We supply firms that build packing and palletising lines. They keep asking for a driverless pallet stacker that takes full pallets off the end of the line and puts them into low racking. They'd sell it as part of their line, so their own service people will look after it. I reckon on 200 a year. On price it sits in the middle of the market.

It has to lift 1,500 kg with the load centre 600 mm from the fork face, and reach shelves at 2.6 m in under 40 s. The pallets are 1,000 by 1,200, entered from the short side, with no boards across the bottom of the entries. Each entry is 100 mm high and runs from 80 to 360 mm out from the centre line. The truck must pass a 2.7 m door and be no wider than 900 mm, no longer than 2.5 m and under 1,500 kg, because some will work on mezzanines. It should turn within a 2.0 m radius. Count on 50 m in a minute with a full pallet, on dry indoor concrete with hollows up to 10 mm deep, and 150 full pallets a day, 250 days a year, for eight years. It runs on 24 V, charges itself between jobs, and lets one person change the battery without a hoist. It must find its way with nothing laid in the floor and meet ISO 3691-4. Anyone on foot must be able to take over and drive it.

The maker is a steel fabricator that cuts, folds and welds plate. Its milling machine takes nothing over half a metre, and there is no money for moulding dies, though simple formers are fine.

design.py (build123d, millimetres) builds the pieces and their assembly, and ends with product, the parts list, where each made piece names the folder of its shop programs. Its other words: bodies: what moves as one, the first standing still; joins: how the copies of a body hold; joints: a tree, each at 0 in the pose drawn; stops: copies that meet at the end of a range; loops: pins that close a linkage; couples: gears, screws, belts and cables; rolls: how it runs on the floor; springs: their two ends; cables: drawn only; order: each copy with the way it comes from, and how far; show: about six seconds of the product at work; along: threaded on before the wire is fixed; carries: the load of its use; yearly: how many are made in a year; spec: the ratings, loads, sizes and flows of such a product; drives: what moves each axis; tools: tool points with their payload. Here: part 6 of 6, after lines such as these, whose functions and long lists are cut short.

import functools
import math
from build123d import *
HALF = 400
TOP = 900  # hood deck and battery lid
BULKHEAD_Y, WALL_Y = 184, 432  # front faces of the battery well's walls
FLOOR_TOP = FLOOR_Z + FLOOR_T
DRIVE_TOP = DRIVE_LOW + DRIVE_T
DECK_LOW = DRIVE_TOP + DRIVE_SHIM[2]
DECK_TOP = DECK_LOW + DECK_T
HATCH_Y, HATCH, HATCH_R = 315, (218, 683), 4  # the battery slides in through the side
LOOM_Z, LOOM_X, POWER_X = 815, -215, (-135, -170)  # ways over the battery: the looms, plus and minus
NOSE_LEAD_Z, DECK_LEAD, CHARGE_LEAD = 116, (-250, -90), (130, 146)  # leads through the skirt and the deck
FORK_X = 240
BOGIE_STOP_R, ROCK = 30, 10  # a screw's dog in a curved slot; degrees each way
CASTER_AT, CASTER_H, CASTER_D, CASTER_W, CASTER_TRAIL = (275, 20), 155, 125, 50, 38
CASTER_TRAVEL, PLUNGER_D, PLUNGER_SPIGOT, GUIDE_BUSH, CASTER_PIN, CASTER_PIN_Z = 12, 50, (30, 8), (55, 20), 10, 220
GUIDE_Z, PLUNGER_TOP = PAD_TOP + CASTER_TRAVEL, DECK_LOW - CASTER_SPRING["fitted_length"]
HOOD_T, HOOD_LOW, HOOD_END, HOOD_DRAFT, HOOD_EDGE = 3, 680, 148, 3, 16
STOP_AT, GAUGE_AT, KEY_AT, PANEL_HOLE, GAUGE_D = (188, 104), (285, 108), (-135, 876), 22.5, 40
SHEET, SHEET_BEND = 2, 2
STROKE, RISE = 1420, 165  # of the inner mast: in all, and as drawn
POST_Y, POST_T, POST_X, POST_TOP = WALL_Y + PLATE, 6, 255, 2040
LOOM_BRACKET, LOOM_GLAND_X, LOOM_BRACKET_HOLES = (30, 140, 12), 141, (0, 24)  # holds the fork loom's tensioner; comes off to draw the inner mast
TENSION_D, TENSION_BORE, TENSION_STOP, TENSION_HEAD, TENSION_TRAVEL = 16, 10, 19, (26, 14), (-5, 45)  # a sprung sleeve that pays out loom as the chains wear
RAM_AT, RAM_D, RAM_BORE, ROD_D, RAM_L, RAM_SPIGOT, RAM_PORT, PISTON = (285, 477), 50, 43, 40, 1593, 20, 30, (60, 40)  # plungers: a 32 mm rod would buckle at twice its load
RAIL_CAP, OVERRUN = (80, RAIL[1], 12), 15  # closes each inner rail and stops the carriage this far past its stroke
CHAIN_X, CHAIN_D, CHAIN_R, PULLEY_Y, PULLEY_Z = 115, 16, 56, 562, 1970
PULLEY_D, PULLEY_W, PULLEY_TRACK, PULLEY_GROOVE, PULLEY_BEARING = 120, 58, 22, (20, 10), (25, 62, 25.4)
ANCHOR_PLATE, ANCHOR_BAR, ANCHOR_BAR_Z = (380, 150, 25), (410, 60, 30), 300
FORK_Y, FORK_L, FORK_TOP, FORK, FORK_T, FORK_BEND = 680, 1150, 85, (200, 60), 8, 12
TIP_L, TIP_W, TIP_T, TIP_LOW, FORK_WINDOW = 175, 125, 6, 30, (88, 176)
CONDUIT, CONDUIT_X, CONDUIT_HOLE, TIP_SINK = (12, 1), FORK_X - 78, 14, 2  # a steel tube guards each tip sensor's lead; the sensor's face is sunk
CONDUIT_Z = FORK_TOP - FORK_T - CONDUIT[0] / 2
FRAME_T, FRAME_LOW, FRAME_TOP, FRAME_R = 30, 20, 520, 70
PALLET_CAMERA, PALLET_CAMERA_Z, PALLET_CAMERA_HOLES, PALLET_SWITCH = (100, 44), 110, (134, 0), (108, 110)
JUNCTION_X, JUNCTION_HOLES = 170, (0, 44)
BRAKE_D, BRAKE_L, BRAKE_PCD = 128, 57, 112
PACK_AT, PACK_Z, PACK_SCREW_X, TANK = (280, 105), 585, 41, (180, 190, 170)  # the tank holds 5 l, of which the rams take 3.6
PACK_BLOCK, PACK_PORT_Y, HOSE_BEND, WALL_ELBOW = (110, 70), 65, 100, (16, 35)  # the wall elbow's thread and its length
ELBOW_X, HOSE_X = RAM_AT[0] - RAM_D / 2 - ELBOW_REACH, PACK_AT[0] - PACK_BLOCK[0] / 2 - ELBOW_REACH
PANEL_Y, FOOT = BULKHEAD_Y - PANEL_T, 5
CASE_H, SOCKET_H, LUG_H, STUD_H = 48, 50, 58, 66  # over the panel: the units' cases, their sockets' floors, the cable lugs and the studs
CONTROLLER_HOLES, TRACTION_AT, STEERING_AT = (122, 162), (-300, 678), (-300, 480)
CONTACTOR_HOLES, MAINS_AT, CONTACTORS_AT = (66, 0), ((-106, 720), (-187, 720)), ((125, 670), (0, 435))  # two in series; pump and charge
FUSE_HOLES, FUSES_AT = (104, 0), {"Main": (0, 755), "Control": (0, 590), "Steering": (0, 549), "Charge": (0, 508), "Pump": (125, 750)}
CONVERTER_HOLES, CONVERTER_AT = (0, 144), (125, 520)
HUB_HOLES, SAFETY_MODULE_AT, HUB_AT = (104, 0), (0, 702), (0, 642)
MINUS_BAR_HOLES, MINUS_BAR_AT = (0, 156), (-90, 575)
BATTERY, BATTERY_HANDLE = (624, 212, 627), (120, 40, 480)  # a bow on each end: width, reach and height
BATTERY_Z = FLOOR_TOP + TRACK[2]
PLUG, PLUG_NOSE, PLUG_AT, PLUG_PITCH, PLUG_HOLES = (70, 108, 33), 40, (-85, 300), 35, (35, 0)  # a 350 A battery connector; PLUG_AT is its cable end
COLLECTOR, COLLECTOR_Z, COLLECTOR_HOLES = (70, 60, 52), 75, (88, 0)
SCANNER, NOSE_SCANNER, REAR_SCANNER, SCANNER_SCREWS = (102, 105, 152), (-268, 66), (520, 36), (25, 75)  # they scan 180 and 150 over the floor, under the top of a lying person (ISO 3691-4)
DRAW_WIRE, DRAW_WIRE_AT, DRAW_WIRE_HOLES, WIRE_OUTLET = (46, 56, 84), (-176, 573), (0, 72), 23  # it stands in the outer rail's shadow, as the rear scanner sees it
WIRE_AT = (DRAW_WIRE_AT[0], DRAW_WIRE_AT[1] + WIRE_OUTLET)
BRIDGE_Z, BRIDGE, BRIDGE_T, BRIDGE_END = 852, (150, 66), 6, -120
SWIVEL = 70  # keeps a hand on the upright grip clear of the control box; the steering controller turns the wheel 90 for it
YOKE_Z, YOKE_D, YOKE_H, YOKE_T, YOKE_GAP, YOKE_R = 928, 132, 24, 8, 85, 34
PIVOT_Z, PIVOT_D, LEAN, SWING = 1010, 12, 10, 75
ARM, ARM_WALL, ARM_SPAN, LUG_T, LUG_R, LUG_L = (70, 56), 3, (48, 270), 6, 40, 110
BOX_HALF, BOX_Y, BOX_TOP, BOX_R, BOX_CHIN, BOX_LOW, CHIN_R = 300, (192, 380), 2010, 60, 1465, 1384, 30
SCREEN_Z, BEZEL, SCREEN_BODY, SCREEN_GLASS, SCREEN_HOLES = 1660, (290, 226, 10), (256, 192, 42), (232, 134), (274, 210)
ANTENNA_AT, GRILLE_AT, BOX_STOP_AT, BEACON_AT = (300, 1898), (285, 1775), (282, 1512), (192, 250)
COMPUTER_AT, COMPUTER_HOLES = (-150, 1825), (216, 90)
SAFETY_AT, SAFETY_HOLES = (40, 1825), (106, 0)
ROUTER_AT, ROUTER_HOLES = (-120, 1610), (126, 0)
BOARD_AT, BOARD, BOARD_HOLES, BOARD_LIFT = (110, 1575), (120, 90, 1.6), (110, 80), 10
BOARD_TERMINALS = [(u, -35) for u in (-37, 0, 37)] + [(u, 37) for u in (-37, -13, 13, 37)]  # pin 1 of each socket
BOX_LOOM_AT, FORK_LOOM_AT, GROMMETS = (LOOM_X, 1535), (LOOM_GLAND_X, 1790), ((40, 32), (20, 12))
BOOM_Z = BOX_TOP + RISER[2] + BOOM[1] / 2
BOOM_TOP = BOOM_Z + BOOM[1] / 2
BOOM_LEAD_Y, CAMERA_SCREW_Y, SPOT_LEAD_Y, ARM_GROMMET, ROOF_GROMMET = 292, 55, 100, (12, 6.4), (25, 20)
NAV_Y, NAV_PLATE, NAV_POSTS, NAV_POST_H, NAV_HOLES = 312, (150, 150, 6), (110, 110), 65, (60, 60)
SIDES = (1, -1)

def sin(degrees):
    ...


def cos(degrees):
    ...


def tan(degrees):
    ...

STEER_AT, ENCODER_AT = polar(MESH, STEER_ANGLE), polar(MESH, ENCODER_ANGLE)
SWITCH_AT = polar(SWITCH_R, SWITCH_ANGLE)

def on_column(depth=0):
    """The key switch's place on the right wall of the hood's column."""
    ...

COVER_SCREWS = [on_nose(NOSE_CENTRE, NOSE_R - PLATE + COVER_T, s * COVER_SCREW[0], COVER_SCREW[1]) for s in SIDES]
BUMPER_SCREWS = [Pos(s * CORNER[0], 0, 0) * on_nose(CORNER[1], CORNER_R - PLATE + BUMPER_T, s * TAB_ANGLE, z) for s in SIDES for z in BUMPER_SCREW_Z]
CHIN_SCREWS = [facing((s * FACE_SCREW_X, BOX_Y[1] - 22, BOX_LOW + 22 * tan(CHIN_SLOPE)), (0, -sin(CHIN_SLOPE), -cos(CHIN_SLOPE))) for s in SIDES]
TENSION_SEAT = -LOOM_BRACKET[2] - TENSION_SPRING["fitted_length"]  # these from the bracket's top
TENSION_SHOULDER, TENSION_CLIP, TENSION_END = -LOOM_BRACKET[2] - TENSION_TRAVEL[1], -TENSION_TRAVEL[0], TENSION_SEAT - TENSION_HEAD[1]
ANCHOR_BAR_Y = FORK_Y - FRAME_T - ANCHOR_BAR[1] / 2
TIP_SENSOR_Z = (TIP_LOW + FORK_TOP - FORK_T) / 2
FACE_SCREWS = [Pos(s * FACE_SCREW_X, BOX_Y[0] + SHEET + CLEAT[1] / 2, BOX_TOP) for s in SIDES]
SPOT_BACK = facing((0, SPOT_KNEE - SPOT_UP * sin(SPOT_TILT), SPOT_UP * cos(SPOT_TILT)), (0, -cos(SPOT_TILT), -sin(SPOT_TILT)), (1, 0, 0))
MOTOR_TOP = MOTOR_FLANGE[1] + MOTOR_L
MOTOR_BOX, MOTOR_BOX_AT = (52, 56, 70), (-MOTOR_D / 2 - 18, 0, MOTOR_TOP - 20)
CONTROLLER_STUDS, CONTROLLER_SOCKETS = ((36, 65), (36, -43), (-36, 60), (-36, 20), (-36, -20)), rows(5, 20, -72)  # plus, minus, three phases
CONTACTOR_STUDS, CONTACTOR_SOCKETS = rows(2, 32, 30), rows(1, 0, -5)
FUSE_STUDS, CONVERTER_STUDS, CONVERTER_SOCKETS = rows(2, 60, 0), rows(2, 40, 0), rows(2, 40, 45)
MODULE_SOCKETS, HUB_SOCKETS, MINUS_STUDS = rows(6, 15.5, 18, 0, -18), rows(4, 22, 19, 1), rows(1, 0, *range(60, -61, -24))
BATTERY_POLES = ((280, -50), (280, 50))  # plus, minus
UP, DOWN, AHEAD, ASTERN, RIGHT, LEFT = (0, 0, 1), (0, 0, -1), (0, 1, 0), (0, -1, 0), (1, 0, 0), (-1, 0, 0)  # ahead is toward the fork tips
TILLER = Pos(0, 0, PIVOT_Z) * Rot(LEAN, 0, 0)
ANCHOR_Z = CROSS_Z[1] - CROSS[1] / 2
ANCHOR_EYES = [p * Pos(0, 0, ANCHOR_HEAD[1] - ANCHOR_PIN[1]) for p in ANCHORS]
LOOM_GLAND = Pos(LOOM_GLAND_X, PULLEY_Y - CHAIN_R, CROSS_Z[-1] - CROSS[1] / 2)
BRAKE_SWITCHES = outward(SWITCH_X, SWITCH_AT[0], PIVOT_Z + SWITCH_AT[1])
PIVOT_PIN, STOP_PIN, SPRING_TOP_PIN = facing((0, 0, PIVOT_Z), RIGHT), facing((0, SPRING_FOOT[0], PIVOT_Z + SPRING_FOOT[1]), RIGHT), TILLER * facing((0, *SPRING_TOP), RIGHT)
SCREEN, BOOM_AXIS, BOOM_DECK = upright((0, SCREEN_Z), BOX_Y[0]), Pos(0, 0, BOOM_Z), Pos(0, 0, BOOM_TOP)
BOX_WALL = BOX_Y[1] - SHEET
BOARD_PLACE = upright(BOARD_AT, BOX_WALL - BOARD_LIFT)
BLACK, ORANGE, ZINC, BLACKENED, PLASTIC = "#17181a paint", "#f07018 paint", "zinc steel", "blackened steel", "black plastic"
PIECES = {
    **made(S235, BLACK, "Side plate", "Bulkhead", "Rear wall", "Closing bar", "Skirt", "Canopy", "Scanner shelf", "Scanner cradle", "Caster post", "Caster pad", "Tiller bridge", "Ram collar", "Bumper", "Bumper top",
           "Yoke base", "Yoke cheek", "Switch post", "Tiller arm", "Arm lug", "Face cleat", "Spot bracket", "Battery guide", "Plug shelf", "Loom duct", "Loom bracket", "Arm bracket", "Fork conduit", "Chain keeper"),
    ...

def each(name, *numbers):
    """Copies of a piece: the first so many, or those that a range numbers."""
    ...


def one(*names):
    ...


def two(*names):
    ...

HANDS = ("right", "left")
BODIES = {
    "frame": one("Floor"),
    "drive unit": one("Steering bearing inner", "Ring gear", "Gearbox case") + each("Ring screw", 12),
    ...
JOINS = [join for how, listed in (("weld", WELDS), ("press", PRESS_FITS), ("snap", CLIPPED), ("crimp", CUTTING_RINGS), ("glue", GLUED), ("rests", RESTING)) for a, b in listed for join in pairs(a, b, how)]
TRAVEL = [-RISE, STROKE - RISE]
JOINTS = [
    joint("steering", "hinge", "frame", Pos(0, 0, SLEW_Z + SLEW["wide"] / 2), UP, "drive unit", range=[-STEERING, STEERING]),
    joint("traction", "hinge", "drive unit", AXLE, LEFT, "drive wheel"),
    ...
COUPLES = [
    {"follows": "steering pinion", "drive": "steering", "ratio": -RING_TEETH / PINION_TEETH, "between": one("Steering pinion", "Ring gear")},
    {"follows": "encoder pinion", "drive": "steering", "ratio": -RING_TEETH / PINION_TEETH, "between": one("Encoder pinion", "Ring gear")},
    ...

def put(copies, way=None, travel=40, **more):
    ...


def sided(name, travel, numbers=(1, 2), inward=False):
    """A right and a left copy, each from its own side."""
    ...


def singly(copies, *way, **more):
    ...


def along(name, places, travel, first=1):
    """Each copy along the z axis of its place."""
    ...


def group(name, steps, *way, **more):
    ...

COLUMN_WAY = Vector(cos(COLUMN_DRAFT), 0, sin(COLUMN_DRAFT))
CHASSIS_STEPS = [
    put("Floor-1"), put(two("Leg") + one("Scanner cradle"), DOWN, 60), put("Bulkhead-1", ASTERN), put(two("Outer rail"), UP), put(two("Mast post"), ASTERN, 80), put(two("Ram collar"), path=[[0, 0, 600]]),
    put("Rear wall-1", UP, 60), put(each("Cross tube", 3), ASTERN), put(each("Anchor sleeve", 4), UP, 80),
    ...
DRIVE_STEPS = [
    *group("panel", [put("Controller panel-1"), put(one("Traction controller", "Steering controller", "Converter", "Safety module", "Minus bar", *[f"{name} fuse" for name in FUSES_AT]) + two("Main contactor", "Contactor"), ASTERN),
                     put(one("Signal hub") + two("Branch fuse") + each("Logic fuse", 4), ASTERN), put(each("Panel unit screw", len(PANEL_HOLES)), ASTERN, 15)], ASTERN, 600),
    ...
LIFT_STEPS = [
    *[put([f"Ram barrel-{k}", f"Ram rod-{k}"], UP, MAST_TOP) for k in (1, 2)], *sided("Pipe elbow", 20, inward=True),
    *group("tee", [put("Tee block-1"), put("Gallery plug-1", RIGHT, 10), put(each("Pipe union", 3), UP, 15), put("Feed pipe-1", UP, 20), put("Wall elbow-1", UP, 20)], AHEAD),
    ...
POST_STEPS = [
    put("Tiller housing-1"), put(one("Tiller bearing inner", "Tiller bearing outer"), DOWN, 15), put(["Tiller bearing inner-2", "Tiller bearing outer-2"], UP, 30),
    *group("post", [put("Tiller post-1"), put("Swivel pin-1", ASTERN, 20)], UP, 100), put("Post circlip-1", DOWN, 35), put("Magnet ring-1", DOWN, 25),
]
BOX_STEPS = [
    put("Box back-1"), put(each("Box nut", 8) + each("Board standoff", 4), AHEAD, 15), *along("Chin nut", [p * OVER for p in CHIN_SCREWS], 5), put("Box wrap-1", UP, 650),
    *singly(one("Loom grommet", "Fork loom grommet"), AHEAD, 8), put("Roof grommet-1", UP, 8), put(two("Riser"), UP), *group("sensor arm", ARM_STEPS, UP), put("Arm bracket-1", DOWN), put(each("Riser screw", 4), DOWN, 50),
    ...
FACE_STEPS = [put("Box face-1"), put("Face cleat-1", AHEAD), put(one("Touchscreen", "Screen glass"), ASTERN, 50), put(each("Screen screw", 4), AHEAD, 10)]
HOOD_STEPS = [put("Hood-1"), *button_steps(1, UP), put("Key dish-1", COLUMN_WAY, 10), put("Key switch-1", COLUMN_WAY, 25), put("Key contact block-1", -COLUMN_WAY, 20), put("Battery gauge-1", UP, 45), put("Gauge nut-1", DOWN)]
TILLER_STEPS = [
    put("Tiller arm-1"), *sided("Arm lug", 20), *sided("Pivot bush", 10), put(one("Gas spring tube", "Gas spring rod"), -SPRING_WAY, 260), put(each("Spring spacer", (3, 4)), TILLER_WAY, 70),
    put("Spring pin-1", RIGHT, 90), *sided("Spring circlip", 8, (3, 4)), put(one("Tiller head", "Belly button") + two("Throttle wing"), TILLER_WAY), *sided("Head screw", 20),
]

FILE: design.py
ORDER = [
    *CHASSIS_STEPS,
    *group("tiller housing", POST_STEPS, UP), put(each("Housing screw", 4), UP, 20), put("Tiller sensor-1", DOWN, 30), put(two("Tiller sensor screw"), DOWN, 10), put(each("Hood post", 4), UP, 12),
    *DRIVE_STEPS, *LIFT_STEPS,
    *group("control box", BOX_STEPS, ASTERN), put(each("Box screw", 6) + each("Arm bracket screw", 4), ASTERN, 25), *group("box face", FACE_STEPS, ASTERN, 200), *along("Face screw", FACE_SCREWS, 15), *along("Chin screw", CHIN_SCREWS, 15),
    put(two("Roller track"), RIGHT, 700), put(each("Track screw", 4), path=[[0, 0, 40], [600, 0, 0]]), put("Battery-1", RIGHT, 760), *sided("Battery stop", 120, (2, 1)), *singly(each("Battery stop screw", 4), UP, 55),
    put(one("Battery socket", "Battery plug"), UP, 110), put(two("Socket screw"), UP, 80),
    put(one("Safety scanner", "Scanner window"), RIGHT, 120), put(two("Nose scanner screw"), DOWN, 20),
    *group("bumper", [put("Bumper-1"), put(two("Bumper top"), UP)], ASTERN, 300), *along("Bumper screw", BUMPER_SCREWS, 15), put("Stay screw-1", ASTERN, 12),
    put("Hood insert-1", UP), put(each("Hood sleeve", (5, 6)), UP, 5), put(each("Hood screw", (5, 6)), UP, 15),
    put("Mast guard-1", ASTERN), put(each("Guard sleeve", 4), ASTERN, 6), put(each("Guard screw", 4), ASTERN, 12), put(each("Lid screw", 4), UP, 12), put("Lid-1", UP),
    *[step for k, s in enumerate(SIDES, 1) for step in group(f"{HANDS[k - 1]} door", [put(f"Door-{k}"), *singly([f"Door pull-{k}", f"Lock barrel-{k}"], (s, 0, 0)), *singly([f"Lock nut-{k}", f"Lock cam-{k}"], (-s, 0, 0), 10)], path=[[0, 10, 0], [40 * s, 0, 0]])],
    *sided("Door screw", 12, range(1, 5)),
    *group("yoke", [put("Yoke base-1"), put(two("Yoke cheek", "Switch post"), UP)], UP), put(each("Yoke screw", 4), UP, 30), *sided("Brake switch", 12, inward=True),
    *group("tiller", TILLER_STEPS, UP, 90), put(two("Spring spacer"), ASTERN, 50), put(one("Pivot pin", "Stop pin"), RIGHT, 120), *sided("Pivot circlip", 8), *sided("Spring circlip", 8),
    put("Hinge cover-1", AHEAD, 50), *sided("Hinge cover screw", 10, range(1, 5)),
    *group("hood", HOOD_STEPS, ASTERN, 400), put(each("Hood sleeve", 4), UP, 5), put(each("Hood screw", 4), UP, 15),
    *group("cover", [put("Cover-1"), *sided("Cover hook", 10, range(1, 5), True)], path=[[0, 0, 10], [0, -340, 0]]), *along("Cover sleeve", COVER_SCREWS, 8), *along("Cover screw", COVER_SCREWS, 20),
]


# Cables, chains and the hose


def lead(d, finish, *corners, bend=None):
    """A cable through corners, each a point on the frame or a body and a point, bent at a little over three diameters."""
    bodies = [c[0] if isinstance(c, tuple) and isinstance(c[0], str) else "frame" for c in corners]
    points = [Vector(c[1] if isinstance(c, tuple) and isinstance(c[0], str) else c) for c in corners]
    ways = [(b - a).normalized() for a, b in zip(points, points[1:])]
    through = [(bodies[0], points[0], ways[0])]
    for body, point, before, after in zip(bodies[1:], points[1:], ways, ways[1:]):
        reach = (bend or 3.1 * d) * tan(before.get_angle(after) / 2)
        through += [(body, point - before * reach, before), (body, point + after * reach, after)]
    through.append((bodies[-1], points[-1], ways[-1]))
    return {"d": d, "finish": finish, "through": [[body, list(point), list(way)] for body, point, way in through]}


def over_pulley(cable, x, tail):
    """Carries a cable that rises behind a pulley over it and down to the carriage."""
    arc = [["inner mast", [x, PULLEY_Y - CHAIN_R * cos(a), PULLEY_Z + RISE + CHAIN_R * sin(a)], [0, sin(a), cos(a)]] for a in range(0, 181, 45)]
    return {**cable, "through": cable["through"] + arc + tail["through"]}


def poles(at, spots, high):
    return [Vector(at[0] + u, PANEL_Y - high, at[1] + v) for u, v in spots]


def before(point, y):
    return Vector(point.X, y, point.Z)


def link(d, finish, start, y, end, *between):
    """From one terminal that faces the tiller to another, in the plane y."""
    return lead(d, finish, start, before(start, y), *[(x, y, z) for x, z in between], before(end, y), end)


def strap(d, finish, start, end):
    """Straight from the lug on one stud to the lug on another."""
    lug = (end - start).normalized() * 7
    return lead(d, finish, before(start + lug, PANEL_Y - LUG_H), before(end - lug, PANEL_Y - LUG_H))


def climb(across, outward):
    """Up the mast and into the control box."""
    x = LOOM_X + across
    return [(x, POST_Y + 32 + outward, BOX_LOOM_AT[1] + outward)]


def trunk(across, outward, y):
    """From y under the hood over the battery, then up the mast."""
    x, z = LOOM_X + across, LOOM_Z - outward
    return [(x, y, z), (x, POST_Y + 32 + outward, z), *climb(across, outward)]


def boxed(across, outward, y, end, *between):
    """On from the grommet, in the plane y, to a terminal in the control box."""
    return [(LOOM_X + across, y, BOX_LOOM_AT[1] + outward), *[(x, y, z) for x, z in between], before(end, y), end]


def carried(*points):
    return [("carriage", (x, y, z + 2 * RISE)) for x, y, z in points]


RED, DARK, GREY, GREEN = "red rubber", "black rubber", "grey rubber", "green rubber"
MAIN, HEAVY, PHASE, LOOM, SIGNAL = 15, 11, 9, 8, 5  # 70 mm2, 35 mm2, 25 mm2, multicore or 16 mm2, sensor lead
(T_PLUS, T_MINUS, *T_PHASES), (S_PLUS, S_MINUS, *S_PHASES) = [poles(at, CONTROLLER_STUDS, STUD_H) for at in (TRACTION_AT, STEERING_AT)]
(T_SPEED, T_VALVE, T_PUMP, T_CHARGE, T_BUS), (_, _, S_SPEED, S_TILLER, S_BUS) = [poles(at, CONTROLLER_SOCKETS, SOCKET_H) for at in (TRACTION_AT, STEERING_AT)]
(FIRST_OUT, FIRST_IN), (SECOND_OUT, SECOND_IN), (PUMP_OUT, PUMP_IN), (CHARGE_OUT, CHARGE_IN) = [poles(at, CONTACTOR_STUDS, STUD_H) for at in MAINS_AT + CONTACTORS_AT]
FIRST_COIL, SECOND_COIL, PUMP_COIL, CHARGE_COIL = [poles(at, CONTACTOR_SOCKETS, SOCKET_H)[0] for at in MAINS_AT + CONTACTORS_AT]
FUSE = {name: poles(at, FUSE_STUDS, STUD_H) for name, at in FUSES_AT.items()}
MINUS = poles(MINUS_BAR_AT, MINUS_STUDS, STUD_H)
(CONVERTER_PLUS, CONVERTER_MINUS), (CONVERTER_OUT, CONVERTER_ON) = poles(CONVERTER_AT, CONVERTER_STUDS, STUD_H), poles(CONVERTER_AT, CONVERTER_SOCKETS, SOCKET_H)
(M_FIRST, M_BUS, M_TILLER_A, M_TILLER_B, M_STOP_A, M_STOP_B,
 M_SECOND, M_SPEED_A, M_SPEED_B, M_BRAKE, M_KEY_A, M_KEY_B,
 M_SPEED_OUT, M_STEER_OUT, M_STEER, M_ANGLE, _, M_SUPPLY) = poles(SAFETY_MODULE_AT, MODULE_SOCKETS, SOCKET_H)
H_BOX, H_CAN, H_TILLER, H_GAUGE, H_TRACTION, H_STEERING, H_MODULE, H_SUPPLY = poles(HUB_AT, HUB_SOCKETS, SOCKET_H)
PLUS_Y, MINUS_Y, PLUG_END = PLUG_AT[1] - PLUG_PITCH / 2, PLUG_AT[1] + PLUG_PITCH / 2, PLUG_AT[0] + 2 * PLUG[1] - PLUG_NOSE
BRUSHES = [Vector(CHARGE_LEAD[0] + s * 7, CHARGE_LEAD[1], COLLECTOR_Z + COLLECTOR[1] / 2) for s in SIDES]
PUMP_Z, POLE_Z, UNDER_POST = PACK_Z + 217, BATTERY_Z + BATTERY[2] + 10, BRIDGE_Z - 52
TERMINAL_X, TERMINAL_TOP = MOTOR_BOX_AT[0] - MOTOR_BOX[0] / 2, DRIVE_TOP + MOTOR_BOX_AT[2]
STOP_POLES = [Vector(STOP_AT[0] + u, STOP_AT[1] - 19, TOP - HOOD_T - 26) for u in (5, -5)]  # one contact for each channel
KEY_POLES = [(on_column(HOOD_T + 45) * Pos(u, 0, 0)).position for u in (10, 0, -10)]  # closed in manual, open in manual, on
IO = [(BOARD_PLACE * Pos(u, v, BOARD[2])).position for u, v in BOARD_TERMINALS]
PC = [Vector(COMPUTER_AT[0] + u, BOX_WALL - 60, COMPUTER_AT[1] + v) for v in (-45, 45) for u in (-66, -30, 30, 66)]
SAFE = [Vector(SAFETY_AT[0] + u, BOX_WALL - 82, SAFETY_AT[1] + v) for v in (-42, 42) for u in (-33, -11, 11, 33)]
RADIO = [Vector(ROUTER_AT[0] + u, BOX_WALL - 32, ROUTER_AT[1] + 20) for u in (-30, 0, 30)]
FORK_LOOM_X, FORK_LOOM_Z, SLACK = CHAIN_X + PULLEY_GROOVE[0], FORK_LOOM_AT[1], (POST_Y + 15, ANCHOR_Z + 32)
JUNCTION_Z = ANCHOR_BAR_Z + ANCHOR_BAR[2]


def from_junction(x, *points):
    return lead(SIGNAL, GREY, *carried((x, ANCHOR_BAR_Y - 15, JUNCTION_Z + 22), (x, ANCHOR_BAR_Y - 45, JUNCTION_Z + 22), (x, ANCHOR_BAR_Y - 45, ANCHOR_BAR_Z - 40), *points))


def to_tip(s):
    """Down the back of the fork frame, through it, and along the fork in its conduit."""
    x, back, tip = s * CONDUIT_X, FORK_Y - FRAME_T - 6.5, FORK_Y + FORK_L - TIP_T - 14
    return [(x, back, 200), (x, back, CONDUIT_Z), (x, tip - TIP_L + 32, CONDUIT_Z), (s * FORK_X, tip - 50, TIP_SENSOR_Z), (s * FORK_X, tip, TIP_SENSOR_Z)]


def from_arm(x, end, *points):
    """From the sensor arm down through the box's roof to a terminal."""
    return [*points, (x, BOOM_LEAD_Y, BOX_TOP - 50), before(end, BOOM_LEAD_Y - 40), end]


# Traction rail: battery 24 V 210 Ah, connector 350 A, main fuse 325 A, two main contactors of 400 A in series, leads of 70 mm2, a minus bar. It floats: neither pole meets the frame.
#   It carries 295 A at most, and the connector 310 with the control rail: while the pump runs, the traction controller keeps to its rated 90 A (260 A in all).
#   Charging, 60 A: collector under the truck, charge contactor, fuse 80 A, 16 mm2; the brushes are dead unless the truck stands on its charging place.
#   Traction motor 1.5 kW, 90 A rated and 250 A peak: traction controller 250 A, three leads of 25 mm2. Motor and brake stand still, so no lead moves with the steering;
#   the controller turns the rotor along with the gearbox while it steers.
#   Pump motor 2.2 kW, 125 A: fuse 150 A, pump contactor 200 A, two leads of 35 mm2.
#   Pump and charge contactors and the lowering valve: coil outputs of the traction controller, 2 A each.
#   Steering motor 400 W, 45 A peak: fuse 50 A, steering controller 60 A, leads of 6 mm2. The tiller's angle sensor is an input of that controller.
#   The motors' encoders end at the safety module, which passes a buffered copy to each controller.
# Control rail: its own fuse of 30 A before the main fuse, converter 24 V 480 W (20 A), switched on by the key. It gives 12.5 A: board 5.5, main coils 4, brake 1.25, logic and tiller 1.75.
#   Two cores of 2.5 mm2, which bear the converter's limit of 20 A, reach the signal hub. It brings 24 V and CAN to each branch through a blade fuse of its own:
#     7.5 A, cores of 1.5 mm2: the input and output board (5.5 A), with its 10 A inlet, suppressor diode and capacitor; the second loom carries only CAN.
#     7.5 A, cores of 1 mm2: the safety module (5.5 A), whose outputs limit the coil and brake leads to 2 A and the sensor leads to 0.5 A.
#     2 A each, cores of 0.5 mm2: traction controller, steering controller, tiller head, battery gauge.
#   The board feeds computer, safety controller, wireless client, beacon and spot lamp, and joins the computer to the CAN.
#   Screen, speaker, navigation scanner, obstacle camera and the fork loom (pallet camera, pallet switch, tip sensors): the computer.
# Safety, in two channels and past the board: the safety controller in the box and its module under the hood talk over a safety bus, and all outputs drop if that fails.
#   Controller: both scanners, height encoder, the box's two stop buttons, Ethernet to the computer.
#   Module, each channel on a lead and an input of its own; if a pair disagrees for 0.1 s (0.5 s for key and tiller), the truck stops:
#     speed and direction: both encoders of the traction motor. Wheel angle: the absolute encoder, and the count of the steering motor's encoder through the other pinion.
#     manual mode: one key contact that closes and one that opens. Tiller: a brake switch on each lug. The hood's stop button: two contacts.
#   The module holds the brake off and feeds each main contactor's coil from an output of its own; it reads both mirror contacts before each start.
#   Either contactor stops drives and pump and shuts the lowering valve.
#   Automatic: the field that leads is chosen by direction, speed and wheel angle. The truck travels with its forks at 300, where frame and load are over the rear scanner's plane.
#   No scanner sees the flanks, so the module limits the wheel's speed by its angle: 1 m/s to 10 degrees, 0.5 to 20, 0.3 to 35 and 0.15 beyond.
#   No unseen point then moves sideways at over 0.2 m/s (ISO 3691-4 allows 0.3). Over the limit the module stops the truck; past 35 degrees the speaker warns for 2 s before it starts.
#   With the forks lower, or at a load station that the computer names, the rear field is muted and the speed kept under 0.3 m/s, as it is with the forks over 500.
#   Lifting at a standstill needs no field. Lowering stops when the height encoder shows that the carriage has come to rest, before the chains go slack.
#   Manual: the fields are off, and the truck drives only while both brake switches see the tiller 11 to 61 degrees down.
CABLES = [
    *[over_pulley(lead(CHAIN_D, BLACKENED, fixed.position, fixed.position + Vector(0, 0, 40)), fixed.position.X, lead(CHAIN_D, BLACKENED, ("carriage", moving.position + Vector(0, 0, 40)), ("carriage", moving.position)))
      for fixed, moving in zip(ANCHOR_EYES[:2], ANCHOR_EYES[2:])],  # leaf chains BL534, 49 kN each
    lead(1, "steel", (*WIRE_AT, FLOOR_TOP + 96), *carried((*WIRE_AT, ANCHOR_BAR_Z - 15))),
    lead(14, DARK, (HOSE_X, PACK_PORT_Y, PACK_Z + 34), (HOSE_X, PACK_PORT_Y, LOOM_Z), (HOSE_X, POST_Y - WALL_ELBOW[1], LOOM_Z), bend=HOSE_BEND),  # hose DN6, 225 bar

    *[lead(MAIN, finish, (x - 10, HATCH_Y + y, POLE_Z), (HOSE_X, HATCH_Y + y, POLE_Z), (PLUG_END + 44, plug_y, LOOM_Z), (PLUG_END, plug_y, LOOM_Z)) for finish, (x, y), plug_y in zip((RED, DARK), BATTERY_POLES, (PLUS_Y, MINUS_Y))],
    lead(MAIN, RED, (PLUG_AT[0], PLUS_Y, LOOM_Z), (POWER_X[0], PLUS_Y, LOOM_Z), (POWER_X[0], 62, LOOM_Z), (-60, 62, 745), before(FUSE["Main"][1], 62), FUSE["Main"][1]),
    lead(MAIN, DARK, (PLUG_AT[0], MINUS_Y, LOOM_Z), (POWER_X[1], MINUS_Y, LOOM_Z), (POWER_X[1], 60, LOOM_Z), before(MINUS[1], 60), MINUS[1]),
    *[strap(MAIN, RED, a, b) for a, b in ((FUSE["Main"][0], FIRST_IN), (FIRST_OUT, SECOND_IN), (SECOND_OUT, T_PLUS))],
    strap(MAIN, DARK, MINUS[0], T_MINUS),
    strap(HEAVY, RED, FUSE["Pump"][1], PUMP_IN),
    strap(LOOM, RED, CHARGE_OUT, FUSE["Charge"][0]),
    *[lead(6, DARK, p, before(p, STEER_AT[1] - 10), (STEER_AT[0] - 37, STEER_AT[1] - 10, DRIVE_TOP + 158 - 10 * k)) for k, p in enumerate(S_PHASES)],
    link(HEAVY, RED, SECOND_OUT, 74, FUSE["Pump"][0], (-55, 730)),
    lead(HEAVY, RED, PUMP_OUT, before(PUMP_OUT, 74), (185, 75, 815), (PACK_AT[0] - 25, 54, PUMP_Z), (PACK_AT[0] - 25, PACK_AT[1] - 5, PUMP_Z)),
    lead(HEAVY, DARK, MINUS[2], before(MINUS[2], 76), (35, 70, 665), (PACK_AT[0] + 25, 22, PUMP_Z), (PACK_AT[0] + 25, PACK_AT[1] - 5, PUMP_Z)),
    *[lead(PHASE, DARK, p, before(p, y), (TERMINAL_X - 50, y, TERMINAL_TOP - 16), (TERMINAL_X, y, TERMINAL_TOP - 16)) for p, y in zip(T_PHASES, (-16, 0, 16))],
    lead(LOOM, DARK, H_BOX, before(H_BOX, 94), *trunk(-5, -5, 106), *boxed(-5, -5, 322, IO[0], (-100, 1505), (20, 1505))),
    lead(LOOM, DARK, H_CAN, before(H_CAN, 88), *trunk(5, -5, 108), *boxed(5, -5, 334, IO[1], (-100, 1490), (40, 1490))),
    lead(SIGNAL, GREEN, M_BUS, before(M_BUS, 108), (-175, 80, 765), *trunk(5, 5, 145), *boxed(5, 5, 270, SAFE[2], (LOOM_X + 10, 1690))),
    lead(6, GREEN, (0, NOSE_SCANNER[0], NOSE_LEAD_Z), (0, -174, NOSE_LEAD_Z), (-130, -165, 200), (*DECK_LEAD, 250), (*DECK_LEAD, DECK_TOP + 60), (-240, -45, 610), *trunk(-5, 5, 104), *boxed(-5, 5, 262, SAFE[1], (LOOM_X, 1700))),
    link(SIGNAL, DARK, M_FIRST, 108, FIRST_COIL),
    link(SIGNAL, DARK, M_SECOND, 108, SECOND_COIL),
    link(7, GREY, H_MODULE, 88, M_SUPPLY),
    link(LOOM, RED, CONVERTER_OUT, 98, H_SUPPLY),
    link(SIGNAL, GREY, H_TRACTION, 106, T_BUS),
    lead(SIGNAL, GREY, H_STEERING, before(H_STEERING, 94), before(S_BUS, 26), S_BUS),
    link(LOOM, RED, FUSE["Main"][1], 84, FUSE["Control"][1]),
    link(LOOM, RED, FUSE["Control"][1], 84, FUSE["Charge"][1]),
    lead(LOOM, RED, BRUSHES[1], (BRUSHES[1].X, BRUSHES[1].Y, DECK_TOP + 30), before(CHARGE_IN, 60), CHARGE_IN),
    lead(LOOM, DARK, BRUSHES[0], (BRUSHES[0].X, BRUSHES[0].Y, DECK_TOP + 30), (30, 105, 470), before(MINUS[5], 78), MINUS[5]),
    link(6, RED, FUSE["Pump"][0], 90, FUSE["Steering"][1]),
    link(6, RED, FUSE["Steering"][0], 88, S_PLUS, (-60, 575), (-120, 575), (-120, 622), (-235, 622)),
    link(6, DARK, MINUS[3], 46, S_MINUS),
    link(6, RED, FUSE["Control"][0], 90, CONVERTER_PLUS, (-10, 570)),
    link(6, DARK, MINUS[4], 90, CONVERTER_MINUS, (35, 505)),
    lead(SIGNAL, DARK, M_BRAKE, before(M_BRAKE, 40), (M_BRAKE.X, 40, DRIVE_TOP + MOTOR_TOP + BRAKE_L)),
    *[lead(SIGNAL, GREY, p, before(p, 45 + y), (MOTOR_BOX_AT[0], y, 670), (MOTOR_BOX_AT[0], y, TERMINAL_TOP)) for p, y in ((M_SPEED_A, 8), (M_SPEED_B, -8))],
    lead(SIGNAL, GREY, M_SPEED_OUT, before(M_SPEED_OUT, 106), (-150, 104, 664), before(T_SPEED, 96), T_SPEED),
    lead(SIGNAL, GREY, (*ENCODER_AT, DRIVE_TOP + 52), (*ENCODER_AT, DRIVE_TOP + 90), (-125, 50, 555), (-60, 55, 660), before(M_ANGLE, 55), M_ANGLE),
    *[lead(3, GREY, p, before(p, 70 + 5 * k), (160, 70 + 5 * k, 835), before(end, 102 + 5 * k), end) for k, (p, end) in enumerate(zip(STOP_POLES, (M_STOP_B, M_STOP_A)))],
    lead(6, DARK, *[("tiller", (TILLER * Pos(*at)).position) for at in ((20, -10, ARM_SPAN[1] - 34), (20, -10, 120), (16, 10, 55))], ("yoke", (14, 22, PIVOT_Z)), ("yoke", (0, 0, YOKE_Z + 36)),
         (0, 0, UNDER_POST), (24, 70, 680), before(H_TILLER, 108), H_TILLER),
    *[lead(3, DARK, *[("yoke", at) for at in ((p * Pos(0, 0, -13)).position, (s * 1.6, SWITCH_AT[0], PIVOT_Z + SWITCH_AT[1]), (s * 5, 0, YOKE_Z + 30))], (s * 5, 0, UNDER_POST + 10), (s * 8, 40, 800), before(end, 45), end)
      for s, p, end in zip(SIDES, BRAKE_SWITCHES, (M_TILLER_B, M_TILLER_A))],
    *[lead(SIGNAL, GREY, p, p - COLUMN_WAY * 28, (110 + 25 * k, -5, 815 - 20 * k), before(end, 104), end) for k, (p, end) in enumerate(zip(KEY_POLES, (M_KEY_A, M_KEY_B)))],
    lead(SIGNAL, GREY, KEY_POLES[2], KEY_POLES[2] - COLUMN_WAY * 32, (130, -90, 795), before(CONVERTER_ON, 108), CONVERTER_ON),
    lead(SIGNAL, GREY, (*GAUGE_AT, TOP - 38), (*GAUGE_AT, 835), (195, 95, 800), before(H_GAUGE, 110), H_GAUGE),
    lead(SIGNAL, DARK, T_PUMP, before(T_PUMP, 108), before(PUMP_COIL, 100), PUMP_COIL),
    lead(SIGNAL, DARK, T_CHARGE, before(T_CHARGE, 90), (-200, 20, 500), before(CHARGE_COIL, 96), CHARGE_COIL),
    lead(SIGNAL, DARK, T_VALVE, before(T_VALVE, 104), (25, 95, 645), (PACK_AT[0] + 20, -30, PACK_Z + 5), (PACK_AT[0] + 20, PACK_AT[1] - 110, PACK_Z + 5)),
    lead(SIGNAL, GREY, (STEER_AT[0], STEER_AT[1] - 24, DRIVE_TOP + 230), (STEER_AT[0], 40, DRIVE_TOP + 230), (-100, 40, 670), before(M_STEER, 70), M_STEER),
    lead(SIGNAL, GREY, M_STEER_OUT, before(M_STEER_OUT, 80), (-255, 62, 640), before(S_SPEED, 60), S_SPEED),
    lead(SIGNAL, GREY, (25, 0, BRIDGE_Z - 24), (25, 0, UNDER_POST), (-200, 60, 630), before(S_TILLER, 90), S_TILLER),

    lead(6, GREEN, (-SCANNER[0] / 2, 545, FLOOR_TOP + 6), (-100, 545, FLOOR_TOP + 6), (-140, 445, FLOOR_TOP + 6), (-190, 445, 640), (LOOM_X - 12, POST_Y + 33, 760), *climb(-12, 1), *boxed(-12, 1, 254, SAFE[0], (LOOM_X - 10, 1710))),
    lead(SIGNAL, GREY, (DRAW_WIRE_AT[0] + 14, DRAW_WIRE_AT[1] - DRAW_WIRE[1] / 2, FLOOR_TOP + 8), (DRAW_WIRE_AT[0] + 14, 452, FLOOR_TOP + 8), (-180, 452, 640), (LOOM_X + 12, POST_Y + 33, 760), *climb(12, 1),
         *boxed(12, 1, 280, SAFE[3])),
    lead(SIGNAL, DARK, (BOOM_DECK * SPOT_BACK * Pos(35, 0, 0)).position, (BOOM_DECK * SPOT_BACK * Pos(35, 0, -30)).position, (0, SPOT_LEAD_Y, BOOM_TOP + 40), (0, SPOT_LEAD_Y, BOOM_Z + 10),
         *from_arm(6, IO[6], (6, BOOM_LEAD_Y, BOOM_Z + 10))[:2], (120, 262, 1900), before(IO[6], 300), IO[6]),
    lead(6, GREEN, *from_arm(0, PC[7], (0, NAV_Y, BOOM_TOP + NAV_POST_H + NAV_PLATE[2]), (0, NAV_Y, BOOM_TOP + 42), (0, BOOM_LEAD_Y, BOOM_TOP + 18))),
    lead(6, GREEN, *from_arm(-6.5, PC[6], (-6.5, CAMERA_SCREW_Y + 15, BOOM_Z), (-6.5, BOOM_LEAD_Y, BOOM_Z))),
    link(6, DARK, IO[2], 298, PC[3]),
    link(SIGNAL, DARK, IO[3], 266, SAFE[6]),
    link(SIGNAL, DARK, IO[4], 330, RADIO[2]),
    lead(SIGNAL, GREY, IO[5], before(IO[5], 300), (*BEACON_AT, BOX_TOP - 80), (*BEACON_AT, BOX_TOP - 13)),
    link(SIGNAL, GREEN, RADIO[0], 295, PC[1]),
    link(SIGNAL, GREEN, SAFE[5], 280, PC[4], (-90, 1895)),
    lead(3, DARK, RADIO[1], before(RADIO[1], 245), (200, 245, 1770), (240, *ANTENNA_AT), (BOX_HALF - 13, *ANTENNA_AT)),

    lead(6, DARK, (-60, BOX_Y[0] + SCREEN_BODY[2], SCREEN_Z + 60), (-60, 282, SCREEN_Z + 60), before(PC[2], 282), PC[2]),
    lead(SIGNAL, DARK, PC[0], before(PC[0], 290), (-100, 290, 1745), (170, 290, 1745), (210, *GRILLE_AT), (BOX_HALF - SHEET - 36, *GRILLE_AT)),
    *[lead(SIGNAL, GREY, (s * (BOX_HALF - SHEET - 45), *BOX_STOP_AT), (s * 228, *BOX_STOP_AT), (s * 200, 243, 1700), before(end, 243), end) for s, end in zip(SIDES, (SAFE[7], SAFE[4]))],

    over_pulley(lead(LOOM, DARK, PC[5], before(PC[5], 250), (LOOM_GLAND_X, 250, 1890), (LOOM_GLAND_X, 320, FORK_LOOM_Z), (LOOM_GLAND_X, SLACK[0], FORK_LOOM_Z), (LOOM_GLAND_X, *SLACK),
                     ("tensioner", (LOOM_GLAND_X, PULLEY_Y - CHAIN_R, SLACK[1])), ("tensioner", (LOOM_GLAND * Pos(0, 0, TENSION_CLIP + 5)).position)), FORK_LOOM_X,
                lead(LOOM, DARK, *carried((FORK_LOOM_X, PULLEY_Y + CHAIN_R, JUNCTION_Z + 150), (FORK_LOOM_X, PULLEY_Y + CHAIN_R, JUNCTION_Z + 135), (JUNCTION_X - 12, ANCHOR_BAR_Y, JUNCTION_Z + 90), (JUNCTION_X - 12, ANCHOR_BAR_Y, JUNCTION_Z + 34)))),
    from_junction(JUNCTION_X + 16, *to_tip(1)),
    from_junction(JUNCTION_X - 10, (-100, ANCHOR_BAR_Y - 45, ANCHOR_BAR_Z - 40), *to_tip(-1)),
    from_junction(JUNCTION_X + 10, (PALLET_SWITCH[0], 600, PALLET_SWITCH[1]), (PALLET_SWITCH[0], FORK_Y - FRAME_T - 14, PALLET_SWITCH[1])),
    from_junction(JUNCTION_X - 17, (85, 590, 215), (80, 636, 190), (30, 632, 170), (30, 628, PALLET_CAMERA_Z + 10), (30, FORK_Y - FRAME_T - 4, PALLET_CAMERA_Z + 10)),
]

product = {
    "name": "Driverless pallet stacker",
    "yearly": 200,
    "pieces": PIECES,
    "bodies": BODIES,
    "joins": JOINS,
    "joints": JOINTS,
    "couples": COUPLES,
    "loops": [{"between": ["spring tube", "tiller"], "at": list(SPRING_TOP_PIN.position), "axis": list(RIGHT)}],
    "stops": [
        *[{"joint": "lift", "at": end, "between": one("Ram rod", "Ram barrel")} for end in TRAVEL],
        {"joint": "carriage", "at": TRAVEL[1] + OVERRUN, "between": one("Roller bracket", "Rail cap")},
        *[{"joint": "tensioner", "at": end, "between": one(name, "Loom bracket")} for end, name in zip(TENSION_TRAVEL, ("Loom circlip", "Loom sleeve"))],
        *[{"joint": f"{hand} caster slide", "at": end, "between": [f"Caster {part}-{k}", f"Caster post-{k}"]} for k, hand in enumerate(HANDS, 1) for end, part in ((0, "pin"), (CASTER_TRAVEL, "pad"))],
        *[{"joint": f"{hand} bogie", "at": s * ROCK, "between": [f"Bogie plate-{2 * k - 1}", f"Bogie stop-{2 * k - 1}"]} for k, hand in enumerate(HANDS, 1) for s in SIDES],
        *[{"joint": "tiller", "at": end, "between": one("Arm lug", "Stop pin")} for end in (0, SWING)],
        *[{"joint": "tiller swivel", "at": s * SWIVEL, "between": one("Swivel pin", "Tiller housing")} for s in SIDES],
    ],
    "springs": [
        *[{"copy": f"Caster spring-{k}", "from": [f"{hand} caster slide", [s * CASTER_AT[0], CASTER_AT[1], PLUNGER_TOP]], "to": ["frame", [s * CASTER_AT[0], CASTER_AT[1], DECK_LOW]]} for k, (hand, s) in enumerate(zip(HANDS, SIDES), 1)],
        {"copy": "Loom spring-1", "from": ["tensioner", list((LOOM_GLAND * Pos(0, 0, TENSION_SEAT)).position)], "to": ["frame", list((LOOM_GLAND * Pos(0, 0, -LOOM_BRACKET[2])).position)]},
    ],
    "rolls": {"along": list(AHEAD), "driven_by": "traction",
              "wheels": [["traction", "Drive wheel tyre-1"], *[[f"load roller {k}", f"Load roller tyre-{k}"] for k in range(1, 5)], *[[f"{hand} caster wheel", f"Caster wheel-{k}"] for k, hand in enumerate(HANDS, 1)]]},
    "drives": [
        {"joint": "traction", "by": one("Traction stator", "Traction rotor"), "rated": 110, "peak": 330, "speed": 500, "brake": True, "with": "steering"},  # 4.9 N m through 24:1, three times that at 250 A
        {"joint": "steering", "by": one("Steering motor", "Steering shaft"), "rated": 200, "peak": 400, "speed": 60},  # 45 N m through 5:1
        {"joint": "lift", "by": one("Ram barrel", "Ram rod"), "rated": 38000, "peak": 40000, "speed": 43, "brake": True},  # both rams, 40 mm plungers at 160 bar and 6.5 l/min; the brake is the pack's check valve
    ],
    "tools": [{"on": "Fork frame-1", "at": [0, FORK_Y + 600, FORK_TOP + 2 * RISE], "payload_kg": 1500}],
    "carries": [{"on": two("Fork"), "newtons": 14700}],
    "cables": CABLES,
    "order": ORDER,
    "show": [
        {"move": {"lift": -RISE}, "seconds": 0.8},
        {"move": {"traction": 450}, "seconds": 1.5},
        {"move": {"lift": 900}, "seconds": 2},
        {"move": {"traction": 0}, "seconds": 1.5},
        {"move": {"steering": 70, "tiller": 45, "tiller swivel": 50}, "seconds": 1},
        {"move": {"steering": 0, "tiller": 0, "tiller swivel": 0, "lift": 0}, "seconds": 1.5},
    ],
    "spec": {
        "grams": 1100000,
        "volts": 24,
        "size": [None, 2 * HALF, None],
        "flows": [{"of": "hydraulic oil", "bar": 160, "bore": 5, "in": [HOSE_X, WALL_Y - 20, LOOM_Z], "out": [s * (RAM_AT[0] - RAM_D / 2), RAM_AT[1], FLOOR_TOP + RAM_PORT]} for s in SIDES],
    },
}
